Kick-off: sealed motor unit for a corded, tracked pool robot

Our customer is a pool robot brand that sells online. It needs one sealed unit with the pump, track drive, steering and their control, for new robots and as a spare that owners fit at home. Parcels get dropped, and a leaking unit comes straight back.

Needs:
- 200,000 units a year.
- At most 270 mm long, 140 mm wide, 175 mm high and 1.9 kg.
- 29 V DC, at most 125 W.
- Pump: 16 m³/h upward against 0.05 bar, for two hours at a time.
- Track drive: 1.5 N m at 100 rpm, 2.5 N m for short peaks, both ways.
- One wheel turns both tracks and the brush, so the unit must also steer: 3 N sideways, either way, changing sides within 1 s.
- IP68 at 5 m, in water of 6 to 34 °C with chlorine, salt and fine sand.
- Survives a 1 m drop in its parcel.
- A repair centre can open and close it without damage.
- The owner can see debris at the impeller without tools.

The chassis is fixed:
- Two sockets for 9 mm pegs, 146 mm apart, and two screws 137.5 mm apart, 49 mm in front of the pegs, on seats 40 mm above the pegs' tips.
- The track wheel has internal teeth of module 1.75 for an 11-tooth pinion, whose outer face lies 147 mm from the middle. Its axis runs along the unit, 1 mm in front of the pegs and 48 mm above their tips.
- The water outlet is centred 29 mm in front of the pegs. The robot's outlet tube clips on by two 11 mm slots about 70 mm apart, and is otherwise loose.
- The cable has a nut with round thread DIN 405 Rd 24 x 1/8, and a plug for an 18 mm bore with two 3 mm pins, 8 mm apart and 1 mm off its centre.

The maker has presswork, moulding, machining, assembly and a toolroom, with outside suppliers for castings, extrusions, rubber, springs, headed parts, electronics, motors and coatings.

## Design

**One wheel, one outlet, three jobs**

The power budget comes first. The drive delivers 1.5 N m x 10.5 rad/s = 16 W. The pump's useful output is 0.0044 m³/s x 5,000 Pa = 22 W, and a small axial impeller wastes more than half of what it gets, so I allow 0.2 N m at 2,800 rpm, or 59 W at the shaft. With brushed motors that means about 3.1 A for the pump and 1 A for the drive. With 5 W for the servo the total is about 124 W before the board's own use, which leaves nothing to waste.

That settles the drive's gearing. A worm gearmotor would be shorter, but a 50% gear behind a 72% motor draws 16 / 0.36 = 44 W, and the unit passes 125 W. I take a 32 mm planetary gearhead of 51:1 on a 36 mm motor, in line with the pinion.

The pump motor stands upright under the outlet and carries the impeller on its own shaft. A wet-rotor motor would save a seal, but its plain bearings would run in sandy water. Motor, gearhead, bearings and pinion reach from 147 mm back to 19.5 mm from the middle, and the pump's can has a radius of 25 mm. On one line they would collide. The chassis puts the axes 28 mm apart, and there the gearmotor's tail passes the can with 1.8 mm to spare.

**Turning the jet**

For steering I compare a second, sideways pump with tilting the main jet. The second pump needs its own motor and has to push both ways. The main jet is there already: 16 m³/h through a 49.8 mm tube is 2.3 m/s, or about 10 N. Tilted 16° it gives 2.8 N, which is too little; tilted 23° it gives about 4 N.

The bend is made in two steps. A fixed tube surrounds the impeller, a domed sleeve over it tilts 16°, and a hood ring round the sleeve tilts 23° and carries the robot's outlet tube. The tube's lip follows the inside of the sleeve at 0.5 mm, so little of the jet leaks back. All three are clear polycarbonate, mostly 1.7 mm thick, so the owner can see the impeller.

A servo inside the box turns an upright 8 mm shaft. A mitre pair of module 1.5 takes the turn to the hood, and a ball on the lower gear's crank swings the sleeve. The side force acting 30 mm above the pivots asks for 0.12 N m. For seals, grit and the outlet tube I allow 0.45 N m, and the servo gives 1 N m. At 60°/s the full 46° takes 0.77 s.

**Keeping five metres of water out**

Three separately sealed motors would need cable entries between them. One dry box needs three shaft seals and a few static ones. It is an oval tub with a deep well for the pump motor and a neck for the drive, under a 175 x 116 mm lid. Both are moulded ABS with 2.5 mm walls; ABS shrinks little and evenly, which the oval seal needs.

A welded lid could not be reopened. I seal it radially, with a 3 mm O-ring in a 2.4 mm gap, so the squeeze doesn't depend on clamping force. At 5 m the water presses the lid down with 0.05 N/mm² x 15,900 mm² = 800 N. Four clips and two latches in acetal hold it otherwise. A tongue on the tub's rim stands in a groove of the lid and keeps the long sides from bowing away from the ring. Under the lid's middle, the rear of the well runs up to within 0.1 mm of it as a prop. I estimate 0.6 mm of sag beside the prop, still to be tested.

Screws into the lid and tub go into blind holes. The few parts that must pass through the wall get their own seals: potted socket pins, an O-ring round the stud, and an O-ring and bonded washer at the rear plate. Plate and stud are the two electrodes that tell the board it is in water. The stud also carries heat out from the pump's switch, through a stamped aluminium bridge.

**The pinion's side load**

At 1.5 N m the teeth carry 1.5 / 0.0096 = 156 N, or 166 N with the separating force, 17 mm outside the nearest bearing. I don't put that on the gearhead. A 608 and a 698 bearing stand 11.5 mm apart in an aluminium carrier. They take 166 x 28.9 / 11.5 = 417 N and 250 N, and 695 and 417 N at the peak, against static ratings of 1,370 and 910 N. The carrier is sawn from an extrusion that already has its screw slots, then turned, with both seats bored in one set-up. It also leads the drive's 13 W of loss toward the wetted nose.

The carrier is pressed into a flange of glass-filled polypropylene, a closed cup whose only opening is the shaft seal's seat. A press fit in plastic slackens when warm, so the cup's rim is hot-staked behind the carrier in four places. The price is that gearmotor and flange are replaced together. This cartridge slides into the neck on its own O-ring, and two clips of the lid's pattern hold it.

**Pump**

The motor hangs from the lid by four ears. Its 24 mm boss passes through the lid, with an O-ring round it that a stamped plate shuts in. The boss's end stays in the flow, which cools it. The impeller is glass-filled polypropylene, 47 mm across, with three blades 85° long on a 120° spacing. None overlaps the next, so the mould opens straight. The mean pitch of 68 mm x 46.7 rev/s x 1,630 mm² is 18.6 m³/h without slip, so I count on 16.

**Bought parts, leads and assembly**

Motors, servo, bearings, seals, O-rings and screws are bought. One board carries power and logic. Its five plugs are of five different series, so none fits a wrong header. The lid's leads are long enough to plug in while the lid lies upside down behind the tub.

Stud, rear plate, desiccant and board go into the tub first, then the drive cartridge. The lid is built up with pump motor, hood shaft and servo, plugged in, lowered and clipped. Gear bridge, servo gear and impeller follow from above. The jet assembly goes on next, with four screws, and the label last. For repair the clips open again, and the cartridge also draws out with the lid shut.

**Against the memo**

- Length: met, 245.4 of 270 mm from end latch to pinion.
- Width: met, 124 of 140 mm over the front pivot screw and the rear plate's screw.
- Height: met, 157.5 of 175 mm with the sleeve fully tilted either way.
- Mass: met by estimate, 1.7 of 1.9 kg.
- Volume: not shown yet; the plastic pieces are moulded, and most of the metal ones stamped or headed, but cavities and cycle times are to be worked out.
- Power: not met yet; about 124 W at 29 V and the rated loads, but 129 W when the servo stalls at 5 V x 2 A. During the drive's short peaks its 1.65 A at the full 29 V would bring the unit to about 143 W, so the board has to chop the drive's voltage to hold it to 29 W: 90 + 29 + 5 = 124 W, again before the board's own use. That leaves 29 / 1.65 = 18 V. The winding takes up to 8 V at 1 A, so 13 V at the peak, and the last 5 V, against 21 V at 100 rpm, still turn the pinion at about 20 rpm. The torque stays the same, and the memo sets no speed for the peaks. Neither this limit nor the slowing of the pump that a stalled servo calls for is in the model yet.
- Pump flow: to be tested. So is the two-hour run: in 34 °C water I estimate 130 °C in a class F winding, and the well takes no larger motor. A thermal protector guards it, but opens at 100 °C and may end the run: its place and rating have to be settled.
- Drive: gearmotor met by rating. The pinion's roots see about 16 MPa, and 27 at the peak, still to be set against acetal's fatigue strength.
- Steering: 0.77 s of 1 s, met; about 4 N, to be tested.
- IP68, and chlorine and salt on the plastics: to be tested. The three shaft seals will wear; their life has to be found. The bare aluminium clamp plate corrodes under stainless screws and has to become stainless.
- Parcel drop: to be tested. The pump motor hangs from plastic bosses, and the well's wall, about 2 mm away, catches its tail; the load on the bosses needs a sum.
- Reopening: by clips and latches on lid and cartridge; whether their 0.6 to 0.9 mm catches overstrain them must be calculated.
- View of the impeller: met, through clear frame, sleeve and hood.
- Chassis and cable: places met; pegs, screws, pinion, outlet tabs and socket follow the given sizes, but the pegs widen to 9.5 mm at the root, so the customer must tell us the sockets' depth.

One more miss and one compromise remain. At 5 m the lid's sag closes the mitre mesh by an estimated 0.5 mm, more than the 0.3 mm between tips and roots. The play of the pivots can't be relied on for the rest, so the lid must be stiffened there. The drive has no encoder, so travel is only timed.

design.py (build123d, millimetres) builds the pieces and their assembly, and ends with product, the parts list, where each made piece names the folder of its shop programs. Its other words: bodies: what moves as one, the first standing still; joins: how the copies of a body hold; joints: a tree, each at 0 in the pose drawn; couples: gears, screws, belts and cables; followers: pushed along until they touch; cables: drawn only; order: each copy with the way it comes from, and how far; show: about six seconds of the product at work; stands: false if it is held, hung or bolted down; mounted: what a wall, door or bench holds; pushed: stays until it is moved on; part_of: the larger machine; in_place: wound, tied or threaded where it sits; yearly: how many are made in a year; spec: the ratings, loads, sizes and flows of such a product; turn: leaves its place by turning; drives: what moves each axis; unit: two parts of one bought reducer or screw. Part 1 of 3:

FILE: design.py
"""Sealed motor unit of a corded pool robot: pump, track drive and jet hood."""

from functools import cache
from math import acos, asin, atan, atan2, copysign, cos, degrees, pi, radians, sin, sqrt, tan

from build123d import *


# Moulding
WALL = 2.5
CLEAR_WALL = 1.7
DRAFT = 1
FINE_DRAFT = 0.6
SHUT_DRAFT = 3  # of edges along which the mould's halves shut on each other
ROOT_R = 0.8
CORNER_R, CLEAR_CORNER_R = WALL / 2, CLEAR_WALL / 2  # in the corners between walls
SEAT_LAND = 2.9  # the straight part of a moulded seat
M3_HOLE, M3_CORED, WASHER_T = 3.2, 3.3, 0.5
PILOT = 2.3  # for 2.9 mm thread-forming screws

# Axes
PUMP_Y = -24
DRIVE_Y, DRIVE_Z = 4, 49
PIVOT_Z = 124
SERVO_Y = 30
HOOD_TILT, HOOD_SWING = 23, 23
SLEEVE_TILT = 16

# Oval box
RIM_A, RIM_B = 87.5, 58
FLOOR_Z, SHELF_Z, BAND_Z, RIM_Z, LID_Z = 26, 59.5, 72.5, 80, 84
BAND, EDGE_R = 2.5, 2.8
REAR_Y, REAR_Z, STEP_Z, SLOPE_Y = 50, 44.5, 52.5, 19
BAY_R = 23
WELL_R, WELL_EDGE, WELL_DRAFT = 29.4, 3, 2
RIB_X, RIB_W, RIB_Z = 40, 14, 7.5
POST_X, POST_Y, POST_D, POST_Z = 73, 5, 9, 1
BRACKET_X, BRACKET_W, BRACKET_Y, BRACKET_Z, BRACKET_LIP = 62, 13.5, -53, 41, 7
HOOK_DY, HOOK_W, HOOK_X, HOOK_Z, HOOK_R = 18.5, 3, -94, 74, 9
LID_CORD, LID_GLAND, LID_GLAND_H = 3, 2.4, 4.8
SPIGOT_IN = 5.2
GLAND_IN = SPIGOT_IN - LID_GLAND
TONGUE_IN, TONGUE_H, TONGUE_TAPER, TONGUE_PLAY = 1.3, 1.8, 5, 0.05  # on the tub's rim, inside the lid's edge
TONGUE_LEAD, TONGUE_LEAD_H = 0.4, 0.8  # at the mouth of the lid's groove
PROP_R, PROP_T, PROP_ANGLE = 28.2, 1.4, 40  # at its top

# Drive neck and flange
NECK_R, NECK_END = 22, 113.5
COLLAR_R, COLLAR_X = 23.7, 104
FLANGE_SPIGOT_R, FLANGE_SPIGOT_X = NECK_R - WALL - 0.1, NECK_END - 9
NECK_SPLIT_X = 88
YOKE_X, YOKE_PIN_D, YOKE_R, YOKE_T, YOKE_CATCH = 90.5, 4.6, 26, 3, 0.9
YOKE_EYE_R, YOKE_HEAD, YOKE_CREST = 5.2, 6.4, 4.5
KEY_W, KEY_R = 4.4, 27
FLANGE_R, FLANGE_T, NOSE_R, NOSE_END = 25.5, 3, 19.3, 132
NOSE_LIP_T, NOSE_LIP_H, NOSE_DISC_R, NOSE_NOTCH = 1.5, 1.5, 15, 24
DRIVE_CORD, DRIVE_GLAND, DRIVE_GLAND_L = 2.5, 2, 4.2
PINION_M, PINION_TEETH, PINION_X, PINION_W = 1.75, 11, 132.5, 14.5  # meshes with the wheel's internal teeth
PINION_SHIFT, PINION_TIP_D = 0.35, 23.2  # shifted, so that the roots are full: 16 MPa at 1.5 N m

# Clips and latches
CLIP_ANGLE, CLIP_OPEN = 54, 26
CLIP_W, CLIP_T, CLIP_L, CLIP_SPAN = 16, 2.5, 23.5, 17.8
CLIP_OFF, CLIP_Z = 2.3, 66.8
CLIP_SLOT, CLIP_SLOT_L = 1.8, 8
BEAD_R, BEAD_U, CATCH = 1.5, 4, 0.6
CHEEK_IN, CHEEK_OUT = 8.3, 10.3
NECK_CLIP_X, NECK_CLIP_R = 99.5, 28.2
LATCH_DROP, LATCH_OFF, LATCH_CATCH = 38, 4.3, 0.7

# Lid
SOCKET_XY, SOCKET_R, SOCKET_BORE, SOCKET_Z = (-69, -10.5), 12.2, 18, 109
THREAD_D, THREAD_CORE, THREAD_PITCH, THREAD_FLANK = 23.9, 20.8, 25.4 / 8, 15  # round thread DIN 405 Rd 24 x 1/8 for the cable's nut
THREAD_TURNS, THREAD_Z = 3, 96.8
POTTING_H = 3
PIN_PITCH, PIN_D, PIN_Z, PIN_L = 8, 3, 70, 28
PIN_COLLAR, PIN_COLLAR_Z, PIN_COLLAR_H = 4.4, 10, 1.5
STUB_XY, STUB_Z, END_BOSS_XY = (-69, 22), 91, (69, 0)
NOTCH_ANGLES = [end + turn for end in (0, 180) for turn in (25, 90, 155)]
CROSS_RIBS = [(-55, 38), (-42, 44), (30, 48), (45, 43), (62, 33.5)]  # place and half length
LONG_RIB_Y, LID_RIB_W, LID_RIB_H = 10, 1.6, 6
LEAD_FORK_X, LEAD_Z, POWER_LEAD = 12, 72.5, 2
FRAME_SCREW_X, FRAME_SCREW_Y, FRAME_POST_D = 35.3, 22.2, 8
PLINTH_X, PLINTH_Y, PLINTH_Z = 17.5, 20.5, 91.5
PLATE_X, PLATE_Y, PLATE_T, PLATE_R = 19, 21.5, 3, 1.5
MOTOR_BOSS_D, PLATE_BORE, PLATE_HOLE, CLAMP_SCREW = 24, 24.2, 3.4, 12.5
PUMP_CORD, PUMP_GLAND, PUMP_GLAND_H = 2.5, 2, 3.3
EAR_R, EAR_ANGLE, EAR_Z, EAR_T = 31, 30, 74.5, 3  # the pump motor's four ears
SERVO_BOSS_R, SERVO_BOSS_Z = 11, 99
BRIDGE_X, BRIDGE_Y, BRIDGE_Z, BRIDGE_T, BRIDGE_TOP, BRIDGE_POST_D = 24, 42, 95.5, 2.5, 107.5, 7.2
BUSH_R, BUSH_Z, BUSH_TOP, WINDOW_W = 13.4, SERVO_BOSS_Z + 0.15, 101, 14

# Frame, sleeve, hood and impeller
FRAME_Z, FRAME_T, FRAME_X, FRAME_Y, FRAME_PAD = 104.5, 2, 38, 33, 0.8
TEE_X, TEE_Y, TEE_W, TEE_STEM, TEE_Z = 34.6, 29.2, 11, 5.5, 140
FIN_X, FIN_Y, FIN_Z = 38.7, 36, 113
TUBE_R, TUBE_LOW, TUBE_HIGH, LIP_X, LIP_Y, LIP_GAP = 24.9, 7, 13, 32.5, 17.5, 0.5
TRUNNION_D, TRUNNION_Y, FORK_ROOT, FORK_L, STOP_RIB = 7.8, 31.1, 4.5, 7.8, 2
SLEEVE_A, SLEEVE_B, MOUTH_R, MOUTH_LOW, MOUTH_HIGH = 37.6, 33.1, 26.6, 19.5, 26.5
HOOD_A, HOOD_B, HOOD_TOP = 40.3, 35.1, 12
SLEEVE_HEM, HOOD_HEM = 1.5, 1
TAIL_W, TAIL_L = 7.4, 29  # at its end
BALL_D, BALL_DROP, BALL_PLAY = 3.8, 27, 0.15  # on the servo gear's crank, in the fork of the sleeve's tail
CRANK_R = BALL_DROP * tan(radians(SLEEVE_TILT)) / sin(radians(HOOD_TILT))
TAB_W, TAB_TOP = 10.5, 30.5
SPACER_D, SPACER_BORE, FRONT_SPACER, REAR_SPACER = 5, 3.2, 5.5, 7.5
IMPELLER_R, IMPELLER_Z, HUB_R, WAIST_Z, HUB_TOP = 23.5, 96, 5.7, 107.5, 128.5
BLADES, BLADE_SPAN, BLADE_TURN, BLADE_Z, BLADE_RISE = 3, 85, 100, 110, 16
BEVEL_M, BEVEL_TEETH, BEVEL_FACE = 1.5, 22, 5
BEVEL_LAND = 1  # the least rim under the roots at the heel
BEVEL_R = BEVEL_M * BEVEL_TEETH / 2
BEVEL_TOE = BEVEL_R - BEVEL_FACE / sqrt(2)

# Fittings in the tub
STUD_XY = (-48, -5)
ELECTRODE_W, ELECTRODE_H, ELECTRODE_T, ELECTRODE_Y, ELECTRODE_Z = 25, 13, 1.5, 55, 66.5
SEALING_T = 1
LABEL_W, LABEL_Z0, LABEL_Z1 = 22, 10, 66

# Inside
SHAFT_D, SHAFT_FLATS = 8, 6
SHAFT_TAP, M3_DRILL, TAP_RUN_OUT = 6, 2.5, 2
HUB_WEB, HEAD_ROOM = 2, 6.4  # under and round the screw in a shaft's end
SEAL_D, SEAL_H = 16, 5  # on the drive and the hood shaft
UNDER_Z = LID_Z - WALL
RECEPTACLE_Z, RECEPTACLE_L = UNDER_Z - 4, 11
BOARD_Z, BOARD_T = 40.5, 1.6
BOARD_EDGE = [(-73, -19, 2), (-31, -19, 2), (-21.5, -1, 4), (-10, 6.6, 4), (20, 6.6, 2), (20, 36, 2), (-56, 36, 4), (-76, 15, 4), (-76, -14, 2)]
BOARD_SCREWS = [(-70, -13), (-62, 22), (-29, 1), (15, 22)]
# Five JST series, so that no plug fits another's header: place, pins, pitch, post, hole, and height with the plug on
HEADERS = {
    "Power": ((-51, 30), 2, 3.96, 1.14, 1.7, 16.5),  # VH
    "Pump": ((-41.5, 4), 2, 5, 1.14, 1.7, 16.5),  # NV
    "Drive": ((14.5, 13), 2, 2.5, 0.64, 1, 9.8),  # XH
    "Signal": ((-23, 13), 3, 2, 0.5, 0.75, 8),  # PH
    "Water": ((-69, 3), 2, 1.5, 0.5, 0.7, 5.6),  # ZH
}
SEAT_Z, CRADLE_X = 29.5, 58
STUD_D, STUD_L, STUD_FLATS, STUD_HEAD, STUD_WASHER_T = 8, 15, 16, 2.5, 1.6
STUD_SHOULDER_D, STUD_SHOULDER_L = 10, SEAT_Z - FLOOR_Z
STUD_NECK = STUD_SHOULDER_L + 1.3
STUD_CORD, STUD_GLAND, STUD_GLAND_H = 1.5, 1.2, 2.1
SINK_Z = SEAT_Z + STUD_HEAD
SINK_T, SINK_W, SINK_BEND_R, SINK_FOOT, SINK_RISE, SINK_END = 1.5, 20, 1.5, -14.5, 11, 28
SINK_PEG, SINK_PEG_HOLE = (-6.5, -10.5), 3.1
PAD_GAP, PAD_T, PAD_L = 1, 1.5, 12
TAG_T, TAG_L = 0.8, 10
SERVO_TOP, SERVO_H, SERVO_EAR_Z, SERVO_EAR_T = 81, 26, 74, 2.5
SERVO_HOLES = [(x, y) for x in (-34, 14) for y in (-5, 5)]  # standard servo, holes 48 x 10
GEARBOX_D, GEARBOX_X, GEARBOX_L, DRIVE_MOTOR_D, DRIVE_MOTOR_L = 32, 106.5, 28, 36, 54

PUMP_AXIS = Plane((0, PUMP_Y, 0))
SERVO_AXIS = Plane((0, SERVO_Y, 0))
DRIVE_AXIS = Plane((0, DRIVE_Y, DRIVE_Z), x_dir=(0, 1, 0), z_dir=(1, 0, 0))
TO_REAR = Plane((0, 0, 0), x_dir=(-1, 0, 0), z_dir=(0, 1, 0))
CORNERS = [(sx, sy) for sx in (-1, 1) for sy in (-1, 1)]
CUT, KEEP, ASIDE = Mode.SUBTRACT, Mode.INTERSECT, Mode.PRIVATE


# Sketches and features that the pieces share


def lean(height, draft=DRAFT):
    return abs(height) * tan(radians(draft))


def outline(corners, inset=0):
    """A face through corners (u, v) or (u, v, radius), drawn in by inset."""
    points = [Vector(*c[:2]) for c in corners]
    hand = copysign(1, sum(a.cross(b).Z for a, b in zip(points, points[1:] + points[:1])))
    ends, edges = [], []
    for k, corner in enumerate(corners):
        a, b = (points[k] - points[k - 1]).normalized(), (points[(k + 1) % len(points)] - points[k]).normalized()
        turn = atan2(a.cross(b).Z, a.dot(b))
        left = Vector(-(a + b).Y, (a + b).X).normalized()
        point = points[k] + left * (hand * inset / cos(turn / 2))
        if len(corner) == 2:
            ends.append((point,))
            continue
        r = max(corner[2] - inset * hand * copysign(1, turn), 0.1)
        run = r * abs(tan(turn / 2))
        ends.append((point - a * run, point + left * copysign(r / cos(turn / 2) - r, turn), point + b * run))
    for here, after in zip(ends, ends[1:] + ends[:1]):
        if len(here) == 3:
            edges.append(Edge.make_three_point_arc(*here))
        if (after[0] - here[-1]).length > 1e-6:
            edges.append(Edge.make_line(here[-1], after[0]))
    return Face(Wire(edges))


def rect(u0, u1, v0, v1, *radius):
    return [(u0, v0, *radius), (u1, v0, *radius), (u1, v1, *radius), (u0, v1, *radius)]


def six_corners(flats):
    return [(flats / sqrt(3) * cos(k * pi / 3), flats / sqrt(3) * sin(k * pi / 3)) for k in range(6)]


def mirrored(half):
    """A whole outline from its half at u > 0."""
    return half + [(-c[0], *c[1:]) for c in reversed(half) if c[0]]


def at(x, y, z=0, turn=0):
    return Plane((x, y, z), x_dir=(cos(radians(turn)), sin(radians(turn)), 0), z_dir=(0, 0, 1))


def prism(corners, z0, z1, on=Plane.XY, mode=Mode.ADD, inset=0):
    return extrude(on.offset(z0) * outline(corners, inset), z1 - z0, dir=on.z_dir, mode=mode)


def drafted(corners, z0, z1, on=Plane.XY, mode=Mode.ADD, draft=DRAFT, inset=0):
    """An extrusion that narrows from z0 to z1, or widens if the draft is negative."""
    return loft([on.offset(z0) * outline(corners, inset), on.offset(z1) * outline(corners, inset + lean(z1 - z0, draft))], ruled=True, mode=mode)


def two_sided(corners, half, on=Plane.XY, mode=Mode.ADD, draft=FINE_DRAFT):
    """An extrusion with draft both ways from the parting in its middle."""
    return loft([on.offset(z) * outline(corners, lean(z, draft)) for z in (-half, 0, half)], ruled=True, mode=mode)


def turned(corners, on=Plane.XY, mode=Mode.ADD):
    """A revolve of (radius, height) corners about the plane's normal."""
    return revolve(Plane(on.origin, on.x_dir, -on.y_dir) * outline(corners), Axis(on.origin, on.z_dir), mode=mode)


def peg(d, z0, z1, on=Plane.XY, mode=Mode.ADD, draft=DRAFT, lead=0):
    """A round boss or cored hole, d across at z0; lead chamfers a boss's tip or a hole's mouth."""
    r, tip, step = d / 2, d / 2 - lean(z1 - z0, draft), copysign(lead, z1 - z0)
    side = [(r, z0), (tip, z1)]
    if lead:
        side = [(r + lead, z0), (r, z0 + step), (tip, z1)] if mode == CUT else [(r, z0), (tip, z1 - step), (tip - lead, z1)]
    return turned([(0, z0), *side, (0, z1)], on, mode)


def post(d, base, tip, on, lead=0.3):
    """A drafted post that stands on a face at base, with a radius at its root."""
    r, way = d / 2, copysign(1, tip - base)
    top, sunk = r - lean(tip - base, FINE_DRAFT), base - way * 1.5
    return turned([(0, sunk), (r + ROOT_R + 0.1, sunk), (r + ROOT_R, base - way * 0.1), (r, base + way * 0.2, ROOT_R), (top, tip - way * lead), (top - lead, tip), (0, tip)], on)


def seat(d, floor, mouth, draft=1.5):
    """(radius, height) from the floor to the mouth of a moulded seat: a straight land that grips, then draft and a lead-in."""
    way = copysign(1, mouth - floor)
    land, flare = floor + way * SEAT_LAND, lean(abs(mouth - floor) - SEAT_LAND, draft)
    return [(d / 2, floor), (d / 2, land), (d / 2 + flare, mouth - way * 0.6), (d / 2 + flare + 0.45, mouth)]


def oval(*levels, mode=Mode.ADD):
    """A loft through the rim's ellipse at levels (z, inset)."""
    faces = [Face(Wire([Edge.make_ellipse(RIM_A - inset, RIM_B - inset, Plane.XY.offset(z))])) for z, inset in levels]
    return loft(faces, ruled=True, mode=mode)


def dome(a, b, low, high, mode=Mode.ADD):
    """A ball of half axes a, b, a above the pivots, which runs out into a drafted skirt below them."""
    steps = max(8, round((high - low) / 3))
    heights = [low + (high - low) * k / steps for k in range(steps + 1)]
    sizes = [sqrt(1 - (max(h, 0) / a) ** 2) - h * tan(radians(DRAFT)) / a for h in heights]
    return loft([Face(Wire([Edge.make_ellipse(a * s, b * s, Plane.XY.offset(h))])) for h, s in zip(heights, sizes)], mode=mode)


def saddle(low, high, x, drop=0, mode=CUT):
    """All above a trough along Y that is low in the middle and high at +-x."""
    r = (x**2 + (high - low) ** 2) / (2 * (high - low))
    trough = Plane.XZ.offset(-50) * Pos(0, low + r - drop) * Face(Wire.make_circle(r))
    return extrude(trough, 100, dir=(0, -1, 0), mode=mode)


def inside_corners(part):
    """The edges at which two faces meet in a notch."""
    beside = {}
    for face in part.faces():
        for wire in face.wires():
            for edge in wire.edges():
                beside.setdefault(edge, []).append((face, edge))
    notches = ShapeList()
    for (face, edge), (other, _) in (pair for pair in beside.values() if len(pair) == 2):
        middle = edge @ 0.5
        if face.normal_at(middle).cross(other.normal_at(middle)).dot(edge % 0.5) < -0.5:
            notches.append(edge)
    return notches


def rim_place(angle):
    """A place on the rim: x points outward, y along the rim."""
    c, s = cos(radians(angle)), sin(radians(angle))
    return at(RIM_A * c, RIM_B * s, 0, degrees(atan2(s / RIM_B, c / RIM_A)))


def upright(on):
    """The plane through a place's x and z."""
    return Plane(on.origin, on.x_dir, -on.y_dir)


CLIP_PLACES = [rim_place(end + side * CLIP_ANGLE) for end in (180, 0) for side in (1, -1)]
LATCH_PLACE = at(-RIM_A, DRIVE_Y, 0, 180)


# Tub


def bay_section(side):
    """The tub's section (y, z): square in front at the socket end, round the gearmotor at the drive end."""
    front, corner = (PUMP_Y, 4) if side < 0 else (DRIVE_Y - BAY_R, BAY_R)
    return [(-70, 95), (-70, SHELF_Z), (front - lean(SHELF_Z - FLOOR_Z), SHELF_Z, CORNER_R), (front, FLOOR_Z, corner), (SLOPE_Y, FLOOR_Z, 20),
            (REAR_Y, REAR_Z, 3.5), (REAR_Y + 0.1, STEP_Z, 1.5), (70, STEP_Z + 7), (70, 95)]


def hull(inset, top, radius=0):
    """The oval body with its shelf, bays and sloping rear floor, and a radius where these meet its wall."""
    with BuildPart() as body:
        prism(bay_section(-1), -100, 0, Plane.YZ, inset=inset)
        prism(bay_section(1), 0, 100, Plane.YZ, inset=inset)
        oval(*[(z, BAND + inset + (BAND_Z - z) * tan(radians(DRAFT))) for z in (20, top)], mode=KEEP)
        if radius:
            curves = body.edges().filter_by(GeomType.BSPLINE)
            fillet([e for e in curves if e.bounding_box().max.Z < SHELF_Z + inset + 0.01], radius)
    return body.part


def bracket_plan(side):
    x0, x1 = side * BRACKET_X, side * (BRACKET_X + BRACKET_W)
    return [(x0, BRACKET_Y), (x1, BRACKET_Y + 4), (x1, -12), (x0, -12)]


def beyond_rim(side, mode):
    """The room round a bracket that the rim doesn't shade."""
    plan = [(side * 56, -46.9), (side * 80, -26.5), (side * 80, -60), (side * 56, -60)]
    return drafted(plan, RIM_Z, BRACKET_Z - 2, mode=mode, draft=SHUT_DRAFT, inset=-lean(RIM_Z - BAND_Z, SHUT_DRAFT))


def bracket_pocket(side):
    """The room over a bracket's foot, lip, gusset and web."""
    x0, x1, lip = BRACKET_X, BRACKET_X + BRACKET_W, BRACKET_Z + BRACKET_LIP
    with BuildPart() as pocket:
        drafted(bracket_plan(side), BRACKET_Z + WALL, RIM_Z, draft=-2 * DRAFT, inset=WALL)
        prism([(-60, lip), (BRACKET_Y + 4, lip), (-28, lip + 14), (-28, RIM_Z), (-60, RIM_Z)], side * (x0 + WALL + 0.5), side * (x1 + 4), Plane.YZ)
        prism([(-60, lip), (BRACKET_Y - 0.2, lip), (-47, BAND_Z), (-47, RIM_Z), (-60, RIM_Z)], side * (x0 - 4), side * (x0 + WALL + 0.5), Plane.YZ)
        beyond_rim(side, KEEP)
    return pocket.part


def bracket(side):
    """A mounting foot between a tall web and a gusset."""
    x0, x1, lip = BRACKET_X, BRACKET_X + BRACKET_W, BRACKET_Z + BRACKET_LIP
    with BuildPart() as window:  # open under the rim
        drafted(rect(side * (x0 + WALL), side * (x1 - WALL), -45, -5), BRACKET_Z - 1, RIM_Z, draft=FINE_DRAFT)
        beyond_rim(side, CUT)
    with BuildPart() as foot:
        drafted(bracket_plan(side), BRACKET_Z, BAND_Z, draft=-FINE_DRAFT)
        add([bracket_pocket(side), window.part], mode=CUT)
        peg(4.5, BRACKET_Z, lip, at(side * (x0 + BRACKET_W / 2), -44), CUT)
    return foot.part


HOOK_PROFILE = [(-76, HOOK_Z), (HOOK_X, HOOK_Z, HOOK_R), (HOOK_X + 0.3, 54, 1.5), (-89, 54, 1), (-87.8, 60), (-85.3, 63, 3), (-84.5, 67.5, 3), (-76, 67.5)]


def cable_hook(y):
    """One of the two fingers beside the end latch that guide the cable."""
    with BuildPart() as hook:
        prism(HOOK_PROFILE, -50, 50, Plane.XZ)
        drafted(rect(-110, -70, y - HOOK_W / 2, y + HOOK_W / 2), RIM_Z, 50, mode=KEEP, draft=FINE_DRAFT, inset=-lean(RIM_Z - HOOK_Z, FINE_DRAFT))
    return hook.part


def clip_lug(on, rib=True):
    """A ledge with a bead for a clip's hook, between two cheeks."""
    bead_n, bead_z, r = CLIP_OFF - BEAD_R, CLIP_Z + BEAD_U, BEAD_R - 0.05
    ledge = [(-6, bead_z + 0.8), (bead_n - r, bead_z + 0.8), (bead_n - r, bead_z - r, r), (bead_n + r, bead_z - r, r), (bead_n + r, BAND_Z + 1), (-6, BAND_Z + 1.15)]
    prism(ledge, -CHEEK_IN - 0.5, CHEEK_IN + 0.5, upright(on))
    for side in (-1, 1):
        prism([(-6, BAND_Z - 2.9), (4, BAND_Z - 2.8, 2.5), (4, BAND_Z + 2.8, 2.5), (-6, BAND_Z + 2.9)], side * CHEEK_IN, side * CHEEK_OUT, upright(on))
    if rib:
        drafted(rect(-4, 2.2, -0.7, 0.7), BAND_Z, CLIP_Z + 1, on)


def neck_lug(side):
    """The ledge, bead and cheeks for a clip on top of the neck or under it."""
    on = Plane(DRIVE_AXIS.origin, (1, 0, 0), (0, -side, 0))
    x, v, r = NECK_CLIP_X + BEAD_U, NECK_CLIP_R - BEAD_R, BEAD_R - 0.05
    two_sided([(x + 0.8, 18), (x + 0.8, v - r), (x - r, v - r, r), (x - r, v + r, r), (x + 3.4, v + r), (x + 3.6, 18)], CHEEK_OUT - 0.3, on)
    for way in (-1, 1):
        with BuildPart(mode=ASIDE) as cheek:
            prism([(x + 0.9, 18), (x + 0.9, 30.5, 1.5), (x + 7, 30.5, 2), (x + 7, 18)], way * (CHEEK_IN - 1), way * CHEEK_OUT, on)
            prism([(way * (CHEEK_IN - 0.1), 17), (way * (CHEEK_IN + 0.1), 31), (way * 12, 31), (way * 12, 17)], -x - 8, -x, Plane(on.origin, on.z_dir, -on.x_dir), KEEP)
        add(cheek.part)


def neck_pad(mode):
    """The width over which the rim's band runs down to the neck."""
    half = NECK_R + 0.5
    return prism([(DRIVE_Y - half, DRIVE_Z), (DRIVE_Y + half, DRIVE_Z), (DRIVE_Y + half + lean(30, SHUT_DRAFT), DRIVE_Z + 30), (DRIVE_Y - half - lean(30, SHUT_DRAFT), DRIVE_Z + 30)], 66, 100, Plane.YZ, mode)


def neck_bore(mode):
    r, x = NECK_R - WALL, NECK_END - DRIVE_GLAND_L
    gland = FLANGE_SPIGOT_R + DRIVE_GLAND
    return turned([(0, 70), (r - lean(x - 70, FINE_DRAFT), 70), (r, x), (gland, x), (gland + 0.02, NECK_END - 1), (gland + 0.55, NECK_END), (0, NECK_END)], DRIVE_AXIS, mode)


ELECTRODE_AXIS = Plane((0, 0, ELECTRODE_Z), x_dir=(-1, 0, 0), z_dir=(0, 1, 0))
ELECTRODE_NUT_Y = 52


def electrode_hole(mode):
    return peg(M3_CORED, ELECTRODE_Y, ELECTRODE_NUT_Y - 1, ELECTRODE_AXIS, mode)


@cache
def make_tub():
    """The dry room: an oval box with the pump's well below and the drive's neck at one end."""
    with BuildPart() as band:
        prism(rect(-100, 100, -70, 70), BAND_Z, RIM_Z)
        neck_pad(Mode.ADD)
        oval(*[(z, (z - BAND_Z) * tan(radians(FINE_DRAFT))) for z in (40, 85)], mode=KEEP)
    with BuildPart() as tub:
        add(hull(0, BAND_Z + 1, EDGE_R))
        add(band.part)
        # Flat facet along the step in the rear wall
        prism([(REAR_Y - 0.45, REAR_Z - 3), (REAR_Y - 0.3, STEP_Z - 0.3), (REAR_Y + 3, STEP_Z), (REAR_Y + 3, REAR_Z - 3)], -50, 50, Plane.YZ, CUT)
        # The tongue by which the lid's edge holds the rim in against the O-ring
        oval((RIM_Z, TONGUE_IN), (RIM_Z + TONGUE_H, TONGUE_IN + lean(TONGUE_H, TONGUE_TAPER)))
        # Pump well, with a hollow rib each side for the motor's brush holders
        turned([(0, 0), (WELL_R, 0, WELL_EDGE), (WELL_R + lean(BAND_Z + 0.5, WELL_DRAFT), BAND_Z + 0.5), (0, BAND_Z + 0.5)], PUMP_AXIS)
        with BuildPart(mode=ASIDE) as ribs:
            drafted(rect(-RIB_X, RIB_X, -RIB_W / 2, RIB_W / 2, 2.5), RIB_Z, SHELF_Z + 2, PUMP_AXIS, draft=-FINE_DRAFT)
            fillet(ribs.edges().group_by(Axis.Z)[0], 2)
        add(ribs.part)
        # Drive neck with its collar, keys, yoke pins and clip lugs
        turned([(0, 72), (NECK_R, 72), (NECK_R, COLLAR_X - 0.3), (COLLAR_R, COLLAR_X), (COLLAR_R, NECK_END), (0, NECK_END)], DRIVE_AXIS)
        for side in (-1, 1):
            outward = Plane(DRIVE_AXIS.origin, (1, 0, 0), (0, side, 0))
            peg(YOKE_PIN_D + 0.1, NECK_R - 1, YOKE_R, outward.shift_origin((YOKE_X, DRIVE_Y, DRIVE_Z)), draft=FINE_DRAFT, lead=0.6)
            drafted(rect(COLLAR_X + 3, NECK_END + FLANGE_T - 0.5, -KEY_W / 2, KEY_W / 2, 0.6), COLLAR_R - 0.7, KEY_R, outward)
            neck_lug(side)
            add(bracket(side))
            post(POST_D + 0.5, FLOOR_Z, POST_Z, at(side * POST_X, POST_Y))
            add(cable_hook(DRIVE_Y + side * HOOK_DY))
        for place in CLIP_PLACES:
            clip_lug(place)
        clip_lug(LATCH_PLACE.offset(-LATCH_DROP), rib=False)
        drafted(rect(51, 67, DRIVE_Y - 1, DRIVE_Y + 1), 83.5, 88, Plane((0, 0, 0), (0, 0, 1), (-1, 0, 0)))
        # The dry room
        add(hull(WALL, RIM_Z + 1, CORNER_R), mode=CUT)
        turned([(0, WALL), (WELL_R - WALL, WALL, 1), (WELL_R - WALL + lean(SHELF_Z, WELL_DRAFT - 0.5), SHELF_Z + 5), (0, SHELF_Z + 5)], PUMP_AXIS, CUT)
        drafted(rect(-RIB_X, RIB_X, -RIB_W / 2, RIB_W / 2, 3.5), RIB_Z + WALL, SHELF_Z + 5, PUMP_AXIS, CUT, -FINE_DRAFT, WALL)
        drafted(rect(20, RIB_X - 4, PUMP_Y, -8), DRIVE_Z, SHELF_Z + 5, mode=CUT, draft=-DRAFT)
        oval((RIM_Z - LID_GLAND_H, GLAND_IN + 0.03), (RIM_Z + 0.6, GLAND_IN - 0.03), (RIM_Z + TONGUE_H, GLAND_IN - 0.55), mode=CUT)
        neck_bore(CUT)
        for side in (-1, 1):
            peg(4.6, POST_Z, FLOOR_Z - 0.5, at(side * POST_X, POST_Y), CUT)
        # The well's rear wall runs on up to the lid, and props it against the water's pressure
        with BuildPart(mode=ASIDE) as prop:
            foot, top = FLOOR_Z + 1, UNDER_Z - 0.1
            flare, x, y = lean(top - foot, FINE_DRAFT), 40 * sin(radians(PROP_ANGLE)), 40 * cos(radians(PROP_ANGLE))
            turned([(PROP_R - flare, foot), (PROP_R + PROP_T + flare, foot), (PROP_R + PROP_T, top), (PROP_R, top)], PUMP_AXIS)
            drafted([(0, 0), (x, y), (x, 40), (-x, 40), (-x, y)], foot, top, PUMP_AXIS, KEEP, FINE_DRAFT)
        add(prop.part)
        # Cradle for the drive motor, and board bosses
        with BuildPart(mode=ASIDE) as bosses:
            drafted(rect(CRADLE_X - 1, CRADLE_X + 1, DRIVE_Y - 21, DRIVE_Y + 18), FLOOR_Z, DRIVE_Z - 6)
            peg(DRIVE_MOTOR_D + 0.3, CRADLE_X + 2, CRADLE_X - 2, DRIVE_AXIS, CUT, 0, 1.7)
            for x, y in BOARD_SCREWS:
                peg(6.6, FLOOR_Z, BOARD_Z, at(x, y))
            add(hull(WALL / 2, RIM_Z), mode=KEEP)
        add(bosses.part)
        for x, y in BOARD_SCREWS:
            peg(PILOT, BOARD_Z, BOARD_Z - 8.6, at(x, y), CUT, FINE_DRAFT, 0.4)
        # Hexagon pocket and gland for the stud, and the peg that locates the heat bridge
        peg(STUD_FLATS + 6.5, FLOOR_Z + 2, SINK_Z - 0.5, at(*STUD_XY))
        drafted(six_corners(STUD_FLATS + 0.2), SEAT_Z, SINK_Z, at(*STUD_XY), CUT, -DRAFT)
        peg(3, FLOOR_Z + 2, SINK_Z + SINK_T + 0.5, at(*(Vector(STUD_XY) + Vector(SINK_PEG))), lead=0.3)
        peg(STUD_SHOULDER_D + 2 * STUD_GLAND, SEAT_Z, SEAT_Z - STUD_GLAND_H, at(*STUD_XY), CUT, FINE_DRAFT, 0.3)
        peg(STUD_SHOULDER_D + 0.25, FLOOR_Z, SEAT_Z, at(*STUD_XY), CUT)
        # Seat of the rear plate, its gland, and the pad for its nut
        drafted(rect(-5, 5, ELECTRODE_NUT_Y - 0.15, ELECTRODE_Y - 1), STEP_Z + 3, ELECTRODE_Z + 4.5, draft=FINE_DRAFT)
        prism(rect(-ELECTRODE_W / 2 - 0.3, ELECTRODE_W / 2 + 0.3, -ELECTRODE_H + 5.2, BAND_Z - ELECTRODE_Z - 0.2), ELECTRODE_Y, RIM_B, ELECTRODE_AXIS, CUT)
        peg(5.8, ELECTRODE_Y, ELECTRODE_Y - 0.78, ELECTRODE_AXIS, CUT)
        electrode_hole(CUT)
    return tub.part


# Lid


def ridge(inner, outer, height):
    """(outward, z) of a catch on the lid's edge, with a ramp that lifts the barb over it."""
    return [(outer - 0.1, LID_Z - 0.1), (outer - 1.5 * height, LID_Z + height), (inner + 0.05, LID_Z + height), (inner, LID_Z - 0.1)]


def catch(on, reach, height):
    """The ridge over which a clip's barb snaps, between two cheeks."""
    prism([(-3.5, RIM_Z), (reach - 0.05, RIM_Z), *ridge(reach - CLIP_OFF - 0.5, reach, height), (-3.5, LID_Z - 0.1)], -CHEEK_IN - 0.5, CHEEK_IN + 0.5, upright(on))
    for side in (-1, 1):
        drafted(rect(-4, reach + 0.7, side * CHEEK_IN, side * CHEEK_OUT), RIM_Z, LID_Z + CATCH + 1, on)


def socket_thread():
    """The coarse round thread that takes the cable's nut."""
    crest, core = THREAD_D / 2, THREAD_CORE / 2
    half = lambda r: THREAD_PITCH / 4 - 0.03 + ((crest + core) / 2 - r) * tan(radians(THREAD_FLANK))
    form = [(core - 0.4, -half(core - 0.4)), (crest, -half(crest), 0.7), (crest, half(crest), 0.7), (core - 0.4, half(core - 0.4))]
    one_turn = Solid.sweep(Plane.XZ * outline(form), Wire([Edge.make_helix(THREAD_PITCH, THREAD_PITCH, core)]), is_frenet=True)
    return [Pos(*SOCKET_XY, THREAD_Z + 1.25 + k * THREAD_PITCH) * Rot(0, 0, 90) * one_turn for k in range(THREAD_TURNS)]


SOCKET_PINS = [(SOCKET_XY[0] + 1, SOCKET_XY[1] + side * PIN_PITCH / 2) for side in (-1, 1)]
FRAME_SCREWS = [(sx * FRAME_SCREW_X, PUMP_Y + sy * FRAME_SCREW_Y) for sx, sy in CORNERS]
CLAMP_SCREWS = [(sx * CLAMP_SCREW, sy * CLAMP_SCREW) for sx, sy in CORNERS]
MOTOR_SCREWS = [(sx * EAR_R * cos(radians(EAR_ANGLE)), sy * EAR_R * sin(radians(EAR_ANGLE))) for sx, sy in CORNERS]
RECEPTACLE_XY, RECEPTACLE_W = (SOCKET_PINS[0][0], SOCKET_XY[1]), 6
HOOD_SEAL_Z = SERVO_BOSS_Z - 7
SERVO_ROOF_Z = HOOD_SEAL_Z - WALL


def pin_profile():
    r, rim, low, high = PIN_D / 2, PIN_COLLAR / 2, PIN_COLLAR_Z, PIN_COLLAR_Z + PIN_COLLAR_H
    return [(0, 0), (r - 0.4, 0), (r, 0.6), (r, low), (rim - 0.2, low), (rim, low + 0.2), (rim, high - 0.2), (rim - 0.2, high), (r, high), (r, PIN_L - 0.8), (r - 0.5, PIN_L), (0, PIN_L)]


@cache
def make_socket_pin():
    # Its collar anchors it in the lid
    with BuildPart() as pin:
        turned(pin_profile())
    return pin.part


def socket_room():
    """The socket's bore, less the key for the cable's plug."""
    with BuildPart() as bore:
        peg(SOCKET_BORE, SOCKET_Z, LID_Z, at(*SOCKET_XY), draft=FINE_DRAFT)
        drafted(rect(-SOCKET_BORE / 2 - 0.5, -SOCKET_BORE / 2 + 2, -1, 1), LID_Z - 0.5, SOCKET_Z - 8, at(*SOCKET_XY), CUT, FINE_DRAFT)
        turned([(0, SOCKET_Z - 0.4), (SOCKET_BORE / 2 - 0.1, SOCKET_Z - 0.4), (SOCKET_BORE / 2 + 0.3, SOCKET_Z), (0, SOCKET_Z)], at(*SOCKET_XY))
    return bore.part


@cache
def make_lid():
    """Its spigot carries the O-ring; the pump motor and the servo hang from it."""
    with BuildPart() as lid:
        oval((RIM_Z, 0), (LID_Z - 0.6, 0.1), (LID_Z, 0.7))
        oval((RIM_Z + 0.5, SPIGOT_IN), (RIM_Z - 5.6, SPIGOT_IN + 0.06), (RIM_Z - 6.5, SPIGOT_IN + 0.6))
        oval((RIM_Z - 7, SPIGOT_IN + 2.2), (UNDER_Z, SPIGOT_IN + 2.4), mode=CUT)
        fillet(inside_corners(lid.part).sort_by(Axis.Z)[-1], CORNER_R)
        # Groove and notches round the top, and the catches for clips and latches
        with BuildPart(mode=ASIDE) as groove:
            oval((LID_Z + 0.5, SPIGOT_IN + 0.1), (LID_Z - 1.4, SPIGOT_IN + 0.4))
            oval((LID_Z + 0.5, SPIGOT_IN + 2), (LID_Z - 1.4, SPIGOT_IN + 1.6), mode=CUT)
        add(groove.part, mode=CUT)
        for angle in NOTCH_ANGLES:
            drafted(rect(-3.6, -1.8, -3, 3), LID_Z, LID_Z - 1, rim_place(angle), CUT)
        for place in CLIP_PLACES:
            catch(place, CLIP_OFF, CATCH)
        catch(LATCH_PLACE, LATCH_OFF, LATCH_CATCH)
        prism([(-3.6, RIM_Z), (-0.85, RIM_Z), *ridge(-3.6, -0.8, YOKE_CATCH)], -7, 7, upright(at(RIM_A, DRIVE_Y)))
        # The groove that takes the tub's tongue; its lead-in draws in the rim, which the O-ring has spread by then
        with BuildPart(mode=ASIDE) as slot:
            depth, flank = TONGUE_H + 0.2, TONGUE_IN - TONGUE_PLAY
            oval((RIM_Z - 0.1, flank - TONGUE_LEAD - 0.06), *[(RIM_Z + h, flank + lean(h, TONGUE_TAPER)) for h in (TONGUE_LEAD_H, depth)])
            oval((RIM_Z - 0.1, GLAND_IN + 0.2), (RIM_Z + depth, GLAND_IN + 0.1), mode=CUT)
        add(slot.part, mode=CUT)
        # Cable socket with its key, and the bosses that hold its pins
        core = THREAD_CORE / 2
        flare = [(SOCKET_R + CORNER_R + 0.1, LID_Z - 1.5), (SOCKET_R + CORNER_R, LID_Z - 0.1), (SOCKET_R + 0.1, LID_Z + 0.2, CORNER_R)]
        turned([(0, LID_Z - 1.5), *flare, (SOCKET_R - 0.05, THREAD_Z - 0.8), (core, THREAD_Z), (core, SOCKET_Z - 0.2), (core - 0.2, SOCKET_Z), (0, SOCKET_Z)], at(*SOCKET_XY))
        add(socket_thread())
        add(socket_room(), mode=CUT)
        for x, y in SOCKET_PINS:
            peg(7, UNDER_Z + 0.5, RECEPTACLE_Z, at(x, y))
            add(Pos(x, y, PIN_Z) * make_socket_pin(), mode=CUT)
        # The wall on which the receptacle's rib lands if it is turned the wrong way
        drafted(rect(-RECEPTACLE_W / 2 - 2.1, -RECEPTACLE_W / 2 - 0.2, -6, 6), UNDER_Z + 0.5, PIN_Z - 1.5, at(*RECEPTACLE_XY), draft=FINE_DRAFT)
        # Blind stub beside the socket, and a blind boss at the other end
        turned([(0, LID_Z - 1.5), (4.65, LID_Z - 1.5), (4.5, STUB_Z, 0.6), (3.2, STUB_Z), (3.1, STUB_Z + 3), (1.7, STUB_Z + 3), (1.6, STUB_Z - 1), (0, STUB_Z - 1)], at(*STUB_XY))
        peg(4.4, UNDER_Z - CORNER_R, STUB_Z - 3, at(*STUB_XY), CUT)
        peg(7, LID_Z - 0.5, STUB_Z, at(*END_BOSS_XY), lead=0.5)
        peg(3, UNDER_Z, STUB_Z - 2, at(*END_BOSS_XY), CUT)
        # Posts for the frame and the bridge
        for x, y in FRAME_SCREWS:
            post(FRAME_POST_D + 0.2, LID_Z, FRAME_Z, at(x, y))
            peg(PILOT + 0.1, FRAME_Z, LID_Z + 0.5, at(x, y), CUT, FINE_DRAFT, 0.4)
        for side in (-1, 1):
            post(BRIDGE_POST_D, LID_Z, BRIDGE_Z, at(side * BRIDGE_X, BRIDGE_Y))
            peg(PILOT, BRIDGE_Z, LID_Z + 0.5, at(side * BRIDGE_X, BRIDGE_Y), CUT, FINE_DRAFT, 0.4)
        # Plinth under the clamp plate, cored from above
        drafted(rect(-PLINTH_X, PLINTH_X, -PLINTH_Y, PLINTH_Y, 1), LID_Z - 0.5, PLINTH_Z, PUMP_AXIS)
        fillet(lid.edges(Select.NEW), CORNER_R)
        drafted(rect(-PLINTH_X, PLINTH_X, -PLINTH_Y, PLINTH_Y, 3), PLINTH_Z, LID_Z, PUMP_AXIS, CUT, inset=2)
        # Gland round the pump motor's boss; every screw hole is blind
        gland = MOTOR_BOSS_D + 2 * PUMP_GLAND
        peg(gland + 4.2, LID_Z - 0.5, PLINTH_Z, PUMP_AXIS)
        for x, y in CLAMP_SCREWS:
            peg(7, LID_Z - 0.5, PLINTH_Z, at(x, PUMP_Y + y))
            peg(PILOT, PLINTH_Z, LID_Z, at(x, PUMP_Y + y), CUT, FINE_DRAFT, 0.4)
        peg(MOTOR_BOSS_D + 0.35, UNDER_Z, PLINTH_Z, PUMP_AXIS, CUT, FINE_DRAFT, 0.6)
        peg(gland + 0.02, PLINTH_Z, PLINTH_Z - PUMP_GLAND_H, PUMP_AXIS, CUT, FINE_DRAFT, 0.5)
        # Boss for the hood shaft: seal seat above, plain bearing, room for the coupling below
        peg(2 * SERVO_BOSS_R + 0.5, LID_Z - 0.5, SERVO_BOSS_Z, SERVO_AXIS, lead=0.4)
        fillet(lid.edges(Select.NEW), CORNER_R)
        for turn in (45, 135):
            drafted(rect(SERVO_BOSS_R - 1, SERVO_BOSS_R + 4, -1.2, 1.2, 1), LID_Z - 0.5, BRIDGE_Z, at(0, SERVO_Y, 0, turn))
        turned([(0, HOOD_SEAL_Z), *seat(SEAL_D, HOOD_SEAL_Z, SERVO_BOSS_Z), (0, SERVO_BOSS_Z)], SERVO_AXIS, CUT)
        peg(17, UNDER_Z, SERVO_ROOF_Z, SERVO_AXIS, CUT)
        peg(SHAFT_D + 0.2, SERVO_ROOF_Z, SERVO_BOSS_Z, SERVO_AXIS, CUT, 0, 0.4)
        # Stiffening ribs, a fork that holds the pump's lead clear of the tub's prop, and posts for the servo and the pump motor
        for on, half in [(at(x, 0, 0, 90), half) for x, half in CROSS_RIBS] + [(at(0, LONG_RIB_Y), 80)]:
            drafted(rect(-half, half, -LID_RIB_W / 2, LID_RIB_W / 2), UNDER_Z + 0.5, UNDER_Z - LID_RIB_H, on)
        fork = at(LEAD_FORK_X, LONG_RIB_Y)
        drafted(rect(-1, 1, -2.8, 2.8), UNDER_Z + 0.5, LEAD_Z - 2.5, fork, draft=FINE_DRAFT)
        drafted(rect(-2, 2, -POWER_LEAD / 2, POWER_LEAD / 2), LEAD_Z + 1.2, LEAD_Z - 3, fork, CUT, -FINE_DRAFT)
        for places, y0, z in ((SERVO_HOLES, SERVO_Y, SERVO_EAR_Z), (MOTOR_SCREWS, PUMP_Y, EAR_Z)):
            for x, y in places:
                peg(6.4, UNDER_Z + 0.5, z, at(x, y0 + y))
                peg(PILOT, z, z + 7.7, at(x, y0 + y), CUT, FINE_DRAFT, 0.4)
    return lid.part


# Clips and latches


def clip_profile():
    """(along, outward) from the hook's end and the inner face of the back."""
    crown = BEAD_U - BEAD_R
    return [(0, CLIP_T, 3.6), (CLIP_L, CLIP_T, 1.2), (CLIP_L, 0.6), (CLIP_SPAN + 1.4, -5.6, 0.5), (CLIP_SPAN - CATCH + 0.1, -5.6, 0.5), (CLIP_SPAN - CATCH + 0.1, -3.5), (CLIP_SPAN, -2.9), (CLIP_SPAN, 0, 0.6),
            (crown, 0, BEAD_R), (crown, -2.2, 1), (crown + 0.9, -3.05), (crown + 0.9, -3.9), (0, -3.9, 2.2)]


def clip_slot(mode):
    return drafted(rect(-1, CLIP_SLOT_L, -CLIP_SLOT / 2, CLIP_SLOT / 2), -5, CLIP_T + 1, Plane((0, 0, 0), (1, 0, 0), (0, 1, 0)), mode, -FINE_DRAFT)


@cache
def make_clip():
    with BuildPart() as clip:
        two_sided(clip_profile(), CLIP_W / 2)
        clip_slot(CUT)
        peg(4, CLIP_T + 0.2, CLIP_T - 0.3, TO_REAR.shift_origin((15.5, 0, 0)), CUT)
    return clip.part


@cache
def make_end_latch():
    """Bowed round the cable. Drawn (height, outward) from its hook's end, like the clip."""
    crown, span, off = BEAD_U - BEAD_R, LID_Z + LATCH_CATCH - CLIP_Z + LATCH_DROP, LATCH_OFF - CLIP_OFF
    profile = [(0, 3.4, 3.6), (12, 3.4, 6), (20, 8.6, 12), (32, 8.6, 12), (40, off + 3.4, 8), (span + 5.8, off + 3.4, 1), (span + 5.8, off + 1.2),
               (span + 1, off - 5.6, 0.5), (span - LATCH_CATCH + 0.1, off - 5.6, 0.5), (span - LATCH_CATCH + 0.1, off - 4), (span, off - 2.9), (span, off, 0.6),
               (39.4, off, 11), (31.4, 5.2, 9), (21, 5.2, 5), (17.5, 2.4, 2), (17.5, -3.8, 1), (14.6, -3.8, 1), (13.4, 0, 1),
               (crown, 0, BEAD_R), (crown, -2.2, 1), (crown + 0.9, -3.05), (crown + 0.9, -3.9), (0, -3.9, 2.2)]
    with BuildPart() as latch:
        two_sided(profile, CLIP_W / 2)
    return latch.part


YOKE_FACE, YOKE_TOP = RIM_A - YOKE_X + 0.9, LID_Z + YOKE_CATCH - DRIVE_Z


def yoke_eye(side, reach, mode):
    return peg(YOKE_PIN_D + 0.18, side * (YOKE_R - YOKE_T - 1.5), side * reach, Plane.YZ, mode, -FINE_DRAFT)


@cache
def make_yoke_latch():
    """Swings on the neck's pins. Its z is the drive axis, its y points up, and its eyes lie on x."""
    eye, rim, top, barb = YOKE_EYE_R, YOKE_FACE, YOKE_TOP, YOKE_TOP - YOKE_CATCH + 0.1
    with BuildPart() as yoke:
        turned([(YOKE_R - YOKE_T + 0.07, -eye), (YOKE_R - 0.07, -eye), (YOKE_R, 0), (YOKE_R - 0.07, eye), (YOKE_R - YOKE_T + 0.07, eye), (YOKE_R - YOKE_T, 0)])
        prism([(-eye, -eye, eye), (16, -eye, 12), (YOKE_R - YOKE_T - 1, rim), (40, rim), (40, 3.6), (12, eye, 20), (-eye, eye, eye)], -40, 40, Plane.YZ, KEEP)
        # The tongue: a barb with a 30 degree ramp, and a crest on which a thumb pushes it open
        tongue = [(YOKE_R - 2, rim), (top, rim - 0.15), (top + 0.05, rim - 4.5), (barb, rim - 5.95), (barb, rim - YOKE_HEAD), (top + 1.2, rim - YOKE_HEAD), (top + 2.2, rim - 1, 1),
                  (top + YOKE_CREST, rim + 0.8), (top + YOKE_CREST, rim + 3, 1), (YOKE_R - 2, rim + 3)]
        prism(tongue, -7, 7, Plane.YZ)
        for side in (-1, 1):
            peg(2 * eye - 0.1, side * (YOKE_R - 1.2), side * (YOKE_R + 0.6), Plane.YZ, lead=0.3)
            yoke_eye(side, YOKE_R + 1, CUT)
    return yoke.part


# Track drive: these pieces have z along the drive axis and y up


# The output shaft runs in two bearings in an aluminium carrier, which also leads the gearmotor's heat to the wetted nose
CARRIER_D, CARRIER_END, CARRIER_PRESS, BEARING_PRESS, LEAD_IN = 33.7, 126, 0.08, 0.02, 0.4
CARRIER_SEAT_D = CARRIER_D - CARRIER_PRESS
DRIVE_BEARING_D, DRIVE_BEARING_W, BACK_BEARING_D, BACK_BEARING_W = 22, 7, 19, 6  # ball bearings 608 and 698
BEARING_SPACER_BORE, BEARING_SPACER_D, BEARING_SPACER_L = 8.2, 11, 5  # between the inner rings, so that an anvil on the front one backs both
DRIVE_BEARING_X, DRIVE_SEAL_X = CARRIER_END - DRIVE_BEARING_W - 0.1, NOSE_END - SEAL_H
BACK_BEARING_X = DRIVE_BEARING_X - BEARING_SPACER_L - BACK_BEARING_W
GEARBOX_PILOT, GEARBOX_CIRCLE, GEARBOX_TURNS = 16, 26, (45, 135, 225, 315)  # 32 mm gearhead: 4 x M3 round its pilot
GEARBOX_SCREWS = [(GEARBOX_CIRCLE / 2 * cos(radians(a)), GEARBOX_CIRCLE / 2 * sin(radians(a))) for a in GEARBOX_TURNS]
FLANGE_HUB_R, SHOULDER_D, NOSE_FLOOR = 10.5, 13.7, CARRIER_END + 2.7
STAKE_W, STAKE_SINK, STAKE_L, STAKE_RAMP = 6, 0.7, 1.6, 1  # of the four places where the cup's rim is staked behind the carrier


def under_punches(section):
    """The parts of a ring that lie under the four staking punches."""
    with BuildPart() as sector:
        turned(section)
        prism(rect(0, FLANGE_R, -STAKE_W / 2, STAKE_W / 2), FLANGE_SPIGOT_X - 1, NECK_END, mode=KEEP)
    return [Rot(0, 0, turn) * sector.part for turn in GEARBOX_TURNS]

@cache
def make_drive_flange(stock=0, staked=True):
    """A shut cup, whose only opening is the seal's seat. Stock is left in the carrier's bore; the rim is staked once the carrier is in."""
    face, ridge, start = NECK_END + FLANGE_T, NECK_CLIP_X + CLIP_SPAN, FLANGE_SPIGOT_X
    bore, groove, lip = CARRIER_SEAT_D / 2, NOSE_END - NOSE_LIP_H, NOSE_R - 0.1 - NOSE_LIP_T
    with BuildPart() as flange:
        turned([(FLANGE_SPIGOT_R - 0.9, start), (FLANGE_SPIGOT_R - 0.08, start + 1), (FLANGE_SPIGOT_R, NECK_END), (FLANGE_R, NECK_END), (FLANGE_R - 0.05, face, 0.5),
                (NOSE_R + 0.1, face, 0.5), (NOSE_R - 0.1, NOSE_END), (lip + 0.05, NOSE_END), (lip, groove), (NOSE_DISC_R + 0.05, groove), (NOSE_DISC_R, NOSE_END),
                *reversed(seat(SEAL_D, DRIVE_SEAL_X, NOSE_END)), (SHOULDER_D / 2 + 0.05, DRIVE_SEAL_X), (SHOULDER_D / 2, CARRIER_END), (bore - stock, CARRIER_END),
                (bore - stock / 4, start + LEAD_IN), (bore + LEAD_IN - stock / 4, start)])
        drafted(rect(NOSE_DISC_R + 0.1, NOSE_R + 1, -NOSE_NOTCH / 2, NOSE_NOTCH / 2), groove, NOSE_END + 1, mode=CUT, draft=-DRAFT)
        # The end wall is cored from inside; its pockets round the screws' heads take the gearhead's torque
        with BuildPart(mode=ASIDE) as coring:
            turned([(FLANGE_HUB_R, CARRIER_END), (bore - 0.7, CARRIER_END), (bore - 0.75, NOSE_FLOOR), (FLANGE_HUB_R + 0.05, NOSE_FLOOR)])
            for x, y in GEARBOX_SCREWS:
                peg(8.8, NOSE_FLOOR, CARRIER_END, at(x, y), CUT)
                peg(5.85, CARRIER_END, NOSE_FLOOR, at(x, y))
        add(coring.part, mode=CUT)
        for turn in (90, 270):
            lug = at(0, 0, 0, turn)
            drafted(rect(22, NECK_CLIP_R - 0.1, -CHEEK_IN - 0.5, CHEEK_IN + 0.5), NECK_END, face, lug)
            prism([(NECK_CLIP_R - 3, face - 0.5), (NECK_CLIP_R - 0.15, face - 0.5), (NECK_CLIP_R - 0.2, ridge, 0.6), (NECK_CLIP_R - 2.95, ridge)], -CHEEK_IN - 0.5, CHEEK_IN + 0.5, upright(lug))
            for side in (-1, 1):
                drafted(rect(21, NECK_CLIP_R + 0.7, side * CHEEK_IN, side * CHEEK_OUT), NECK_END, ridge + 1.2, lug)
            drafted(rect(COLLAR_R - 1, KEY_R + 1, -KEY_W / 2 - 0.1, KEY_W / 2 + 0.1), NECK_END - 0.1, face + 1, at(0, 0, 0, turn + 90), CUT, -DRAFT)
        # Hot punches sink the rim behind the carrier, and so keep the gearmotor in the cup when the press fit is warm
        if staked:
            inner, outer, carrier = bore - STAKE_SINK, FLANGE_SPIGOT_R - STAKE_SINK, CARRIER_D / 2
            add(under_punches([(inner, start + LEAD_IN), (inner + LEAD_IN, start), (bore + 1, start), (bore + 1, GEARBOX_X + LEAD_IN),
                               (carrier, GEARBOX_X + LEAD_IN), (carrier - LEAD_IN, GEARBOX_X), (inner, GEARBOX_X)]))
            add(under_punches([(outer - 0.9, start), (FLANGE_SPIGOT_R, start), (FLANGE_SPIGOT_R, start + STAKE_L + STAKE_RAMP), (outer - 0.08, start + STAKE_L), (outer - 0.08, start + 1)]), mode=CUT)
    return flange.part


def carrier_slots():
    """The extruded slots in which the gearhead's screws lie."""
    with BuildSketch() as slots:
        with PolarLocations(GEARBOX_CIRCLE / 4, len(GEARBOX_TURNS), GEARBOX_TURNS[0]):
            SlotCenterToCenter(GEARBOX_CIRCLE / 2, M3_CORED)
    return slots.sketch


@cache
def make_bearing_carrier():
    r, front, back, pilot = CARRIER_D / 2, (DRIVE_BEARING_D - BEARING_PRESS) / 2, (BACK_BEARING_D - BEARING_PRESS) / 2, GEARBOX_PILOT / 2
    with BuildPart() as carrier:
        turned([(pilot, GEARBOX_X), (r - LEAD_IN, GEARBOX_X), (r, GEARBOX_X + LEAD_IN), (r, CARRIER_END - LEAD_IN), (r - LEAD_IN, CARRIER_END),
                (front + LEAD_IN, CARRIER_END), (front, CARRIER_END - LEAD_IN), (front, DRIVE_BEARING_X), (back + LEAD_IN, DRIVE_BEARING_X), (back, DRIVE_BEARING_X - LEAD_IN),
                (back, BACK_BEARING_X), (pilot, BACK_BEARING_X)])
        extrude(Plane.XY.offset(GEARBOX_X) * carrier_slots(), CARRIER_END - GEARBOX_X, dir=(0, 0, 1), mode=CUT)
    return carrier.part


def tooth_flank(module, teeth, backlash, root, shift=0, tip=None):
    """(radius, half angle) from the root to the tip of a 20 degree involute tooth."""
    pitch, pressure = module * teeth / 2, radians(20)
    base, tip = pitch * cos(pressure), tip or pitch + module
    involute = lambda r: tan(acos(min(base / r, 1))) - acos(min(base / r, 1))
    half = (module * (pi / 2 + 2 * shift * tan(pressure)) - backlash) / (2 * pitch) + involute(pitch)
    start = max(base, pitch - root)
    return [(r, half - involute(r)) for r in (start + (tip - start) * k / 4 for k in range(5))]


def pinion_section():
    depth = (1.25 - PINION_SHIFT) * PINION_M
    flank = tooth_flank(PINION_M, PINION_TEETH, 0.15, depth, PINION_SHIFT, PINION_TIP_D / 2)
    root = PINION_M * PINION_TEETH / 2 - depth
    polar = lambda r, a: (r * cos(a), r * sin(a))
    edges, step, (base, foot) = [], 2 * pi / PINION_TEETH, flank[0]
    for k in range(PINION_TEETH):
        rise, fall = [polar(r, k * step - a) for r, a in flank], [polar(r, k * step + a) for r, a in reversed(flank)]
        gap = [fall[-1], polar(root, (k + 0.5) * step), polar(base, (k + 1) * step - foot)]
        edges += [Edge.make_three_point_arc(*rise[::2]), Edge.make_line(rise[-1], fall[0]), Edge.make_three_point_arc(*fall[::2]), Edge.make_three_point_arc(*gap)]
    return Face(Wire(edges))


SQUARE_L = 10  # of the shaft's end in the pinion


@cache
def make_pinion():
    """The flanks have no draft, and the shaft's square has the socket's taper, so that both bear over their whole length."""
    half = SHAFT_FLATS / 2 - 0.03
    with BuildPart() as pinion:
        extrude(pinion_section(), PINION_W, dir=(0, 0, 1))
        with BuildPart(mode=ASIDE) as socket:
            peg(SHAFT_D + 0.1, SQUARE_L, 0, draft=-FINE_DRAFT)
            loft([Plane.XY.offset(z) * outline(rect(-half, half, -half, half), -lean(SQUARE_L - z, FINE_DRAFT) - LEAD_IN * (z == 0)) for z in (0, LEAD_IN, SQUARE_L)], ruled=True, mode=KEEP)
        add(socket.part, mode=CUT)
        peg(HEAD_ROOM + 2.6, PINION_W, SQUARE_L + HUB_WEB, mode=CUT)
        peg(M3_CORED, SQUARE_L + HUB_WEB, SQUARE_L, mode=CUT)
    return pinion.part


# Pump


SHAFT_TOP, FLATS_Z = 118, 105
BLADE_HALF = [(HUB_R - 1, 2.2), (12, 1.3), (IMPELLER_R + 1, 0.95)]  # radius and half height, for a blade about 1.8 thick
TRAILING_SLOPE = 5  # of the parting line on the hub behind each blade
PITCH_GROWTH = 0.3  # the pitch grows from 47 mm at the leading edge to 88 at the trailing edge


def blade_section(share, corners):
    """A radial slice (radius, height over the blade's middle) at a share of the way from the leading edge. The blades are left-handed."""
    z = BLADE_Z - IMPELLER_Z + BLADE_RISE * share * (1 - PITCH_GROWTH * (1 - share))
    return upright(at(0, 0, z, -BLADE_SPAN * share)) * outline(corners)


def blade_sweep(corners, mode=Mode.ADD, past=0):
    return loft([blade_section((1 + 2 * past) * k / 8 - past, corners) for k in range(9)], mode=mode)


def under_blades(inner, outer, rise=0):
    """The room under the middle of the blades. It runs out in front of each, and falls away on a slope behind it."""
    trailing = at(0, 0, BLADE_Z - IMPELLER_Z + BLADE_RISE, -BLADE_SPAN)
    with BuildPart(mode=ASIDE) as one:
        blade_sweep(rect(inner - 1, outer + 1, -30, rise), past=0.3)
        turned(rect(inner, outer, 0, HUB_TOP - IMPELLER_Z), mode=KEEP)
        prism([(lean(10, TRAILING_SLOPE) - 0.3, 10), (-lean(40, TRAILING_SLOPE) - 0.3, -40), (-outer, -40), (-outer, 10)], 0, outer + 1, Plane(trailing.origin, trailing.y_dir, trailing.x_dir), CUT)
    with BuildPart(mode=ASIDE) as under:
        with PolarLocations(0, BLADES, BLADE_TURN):
            add(one.part)
    return under.part
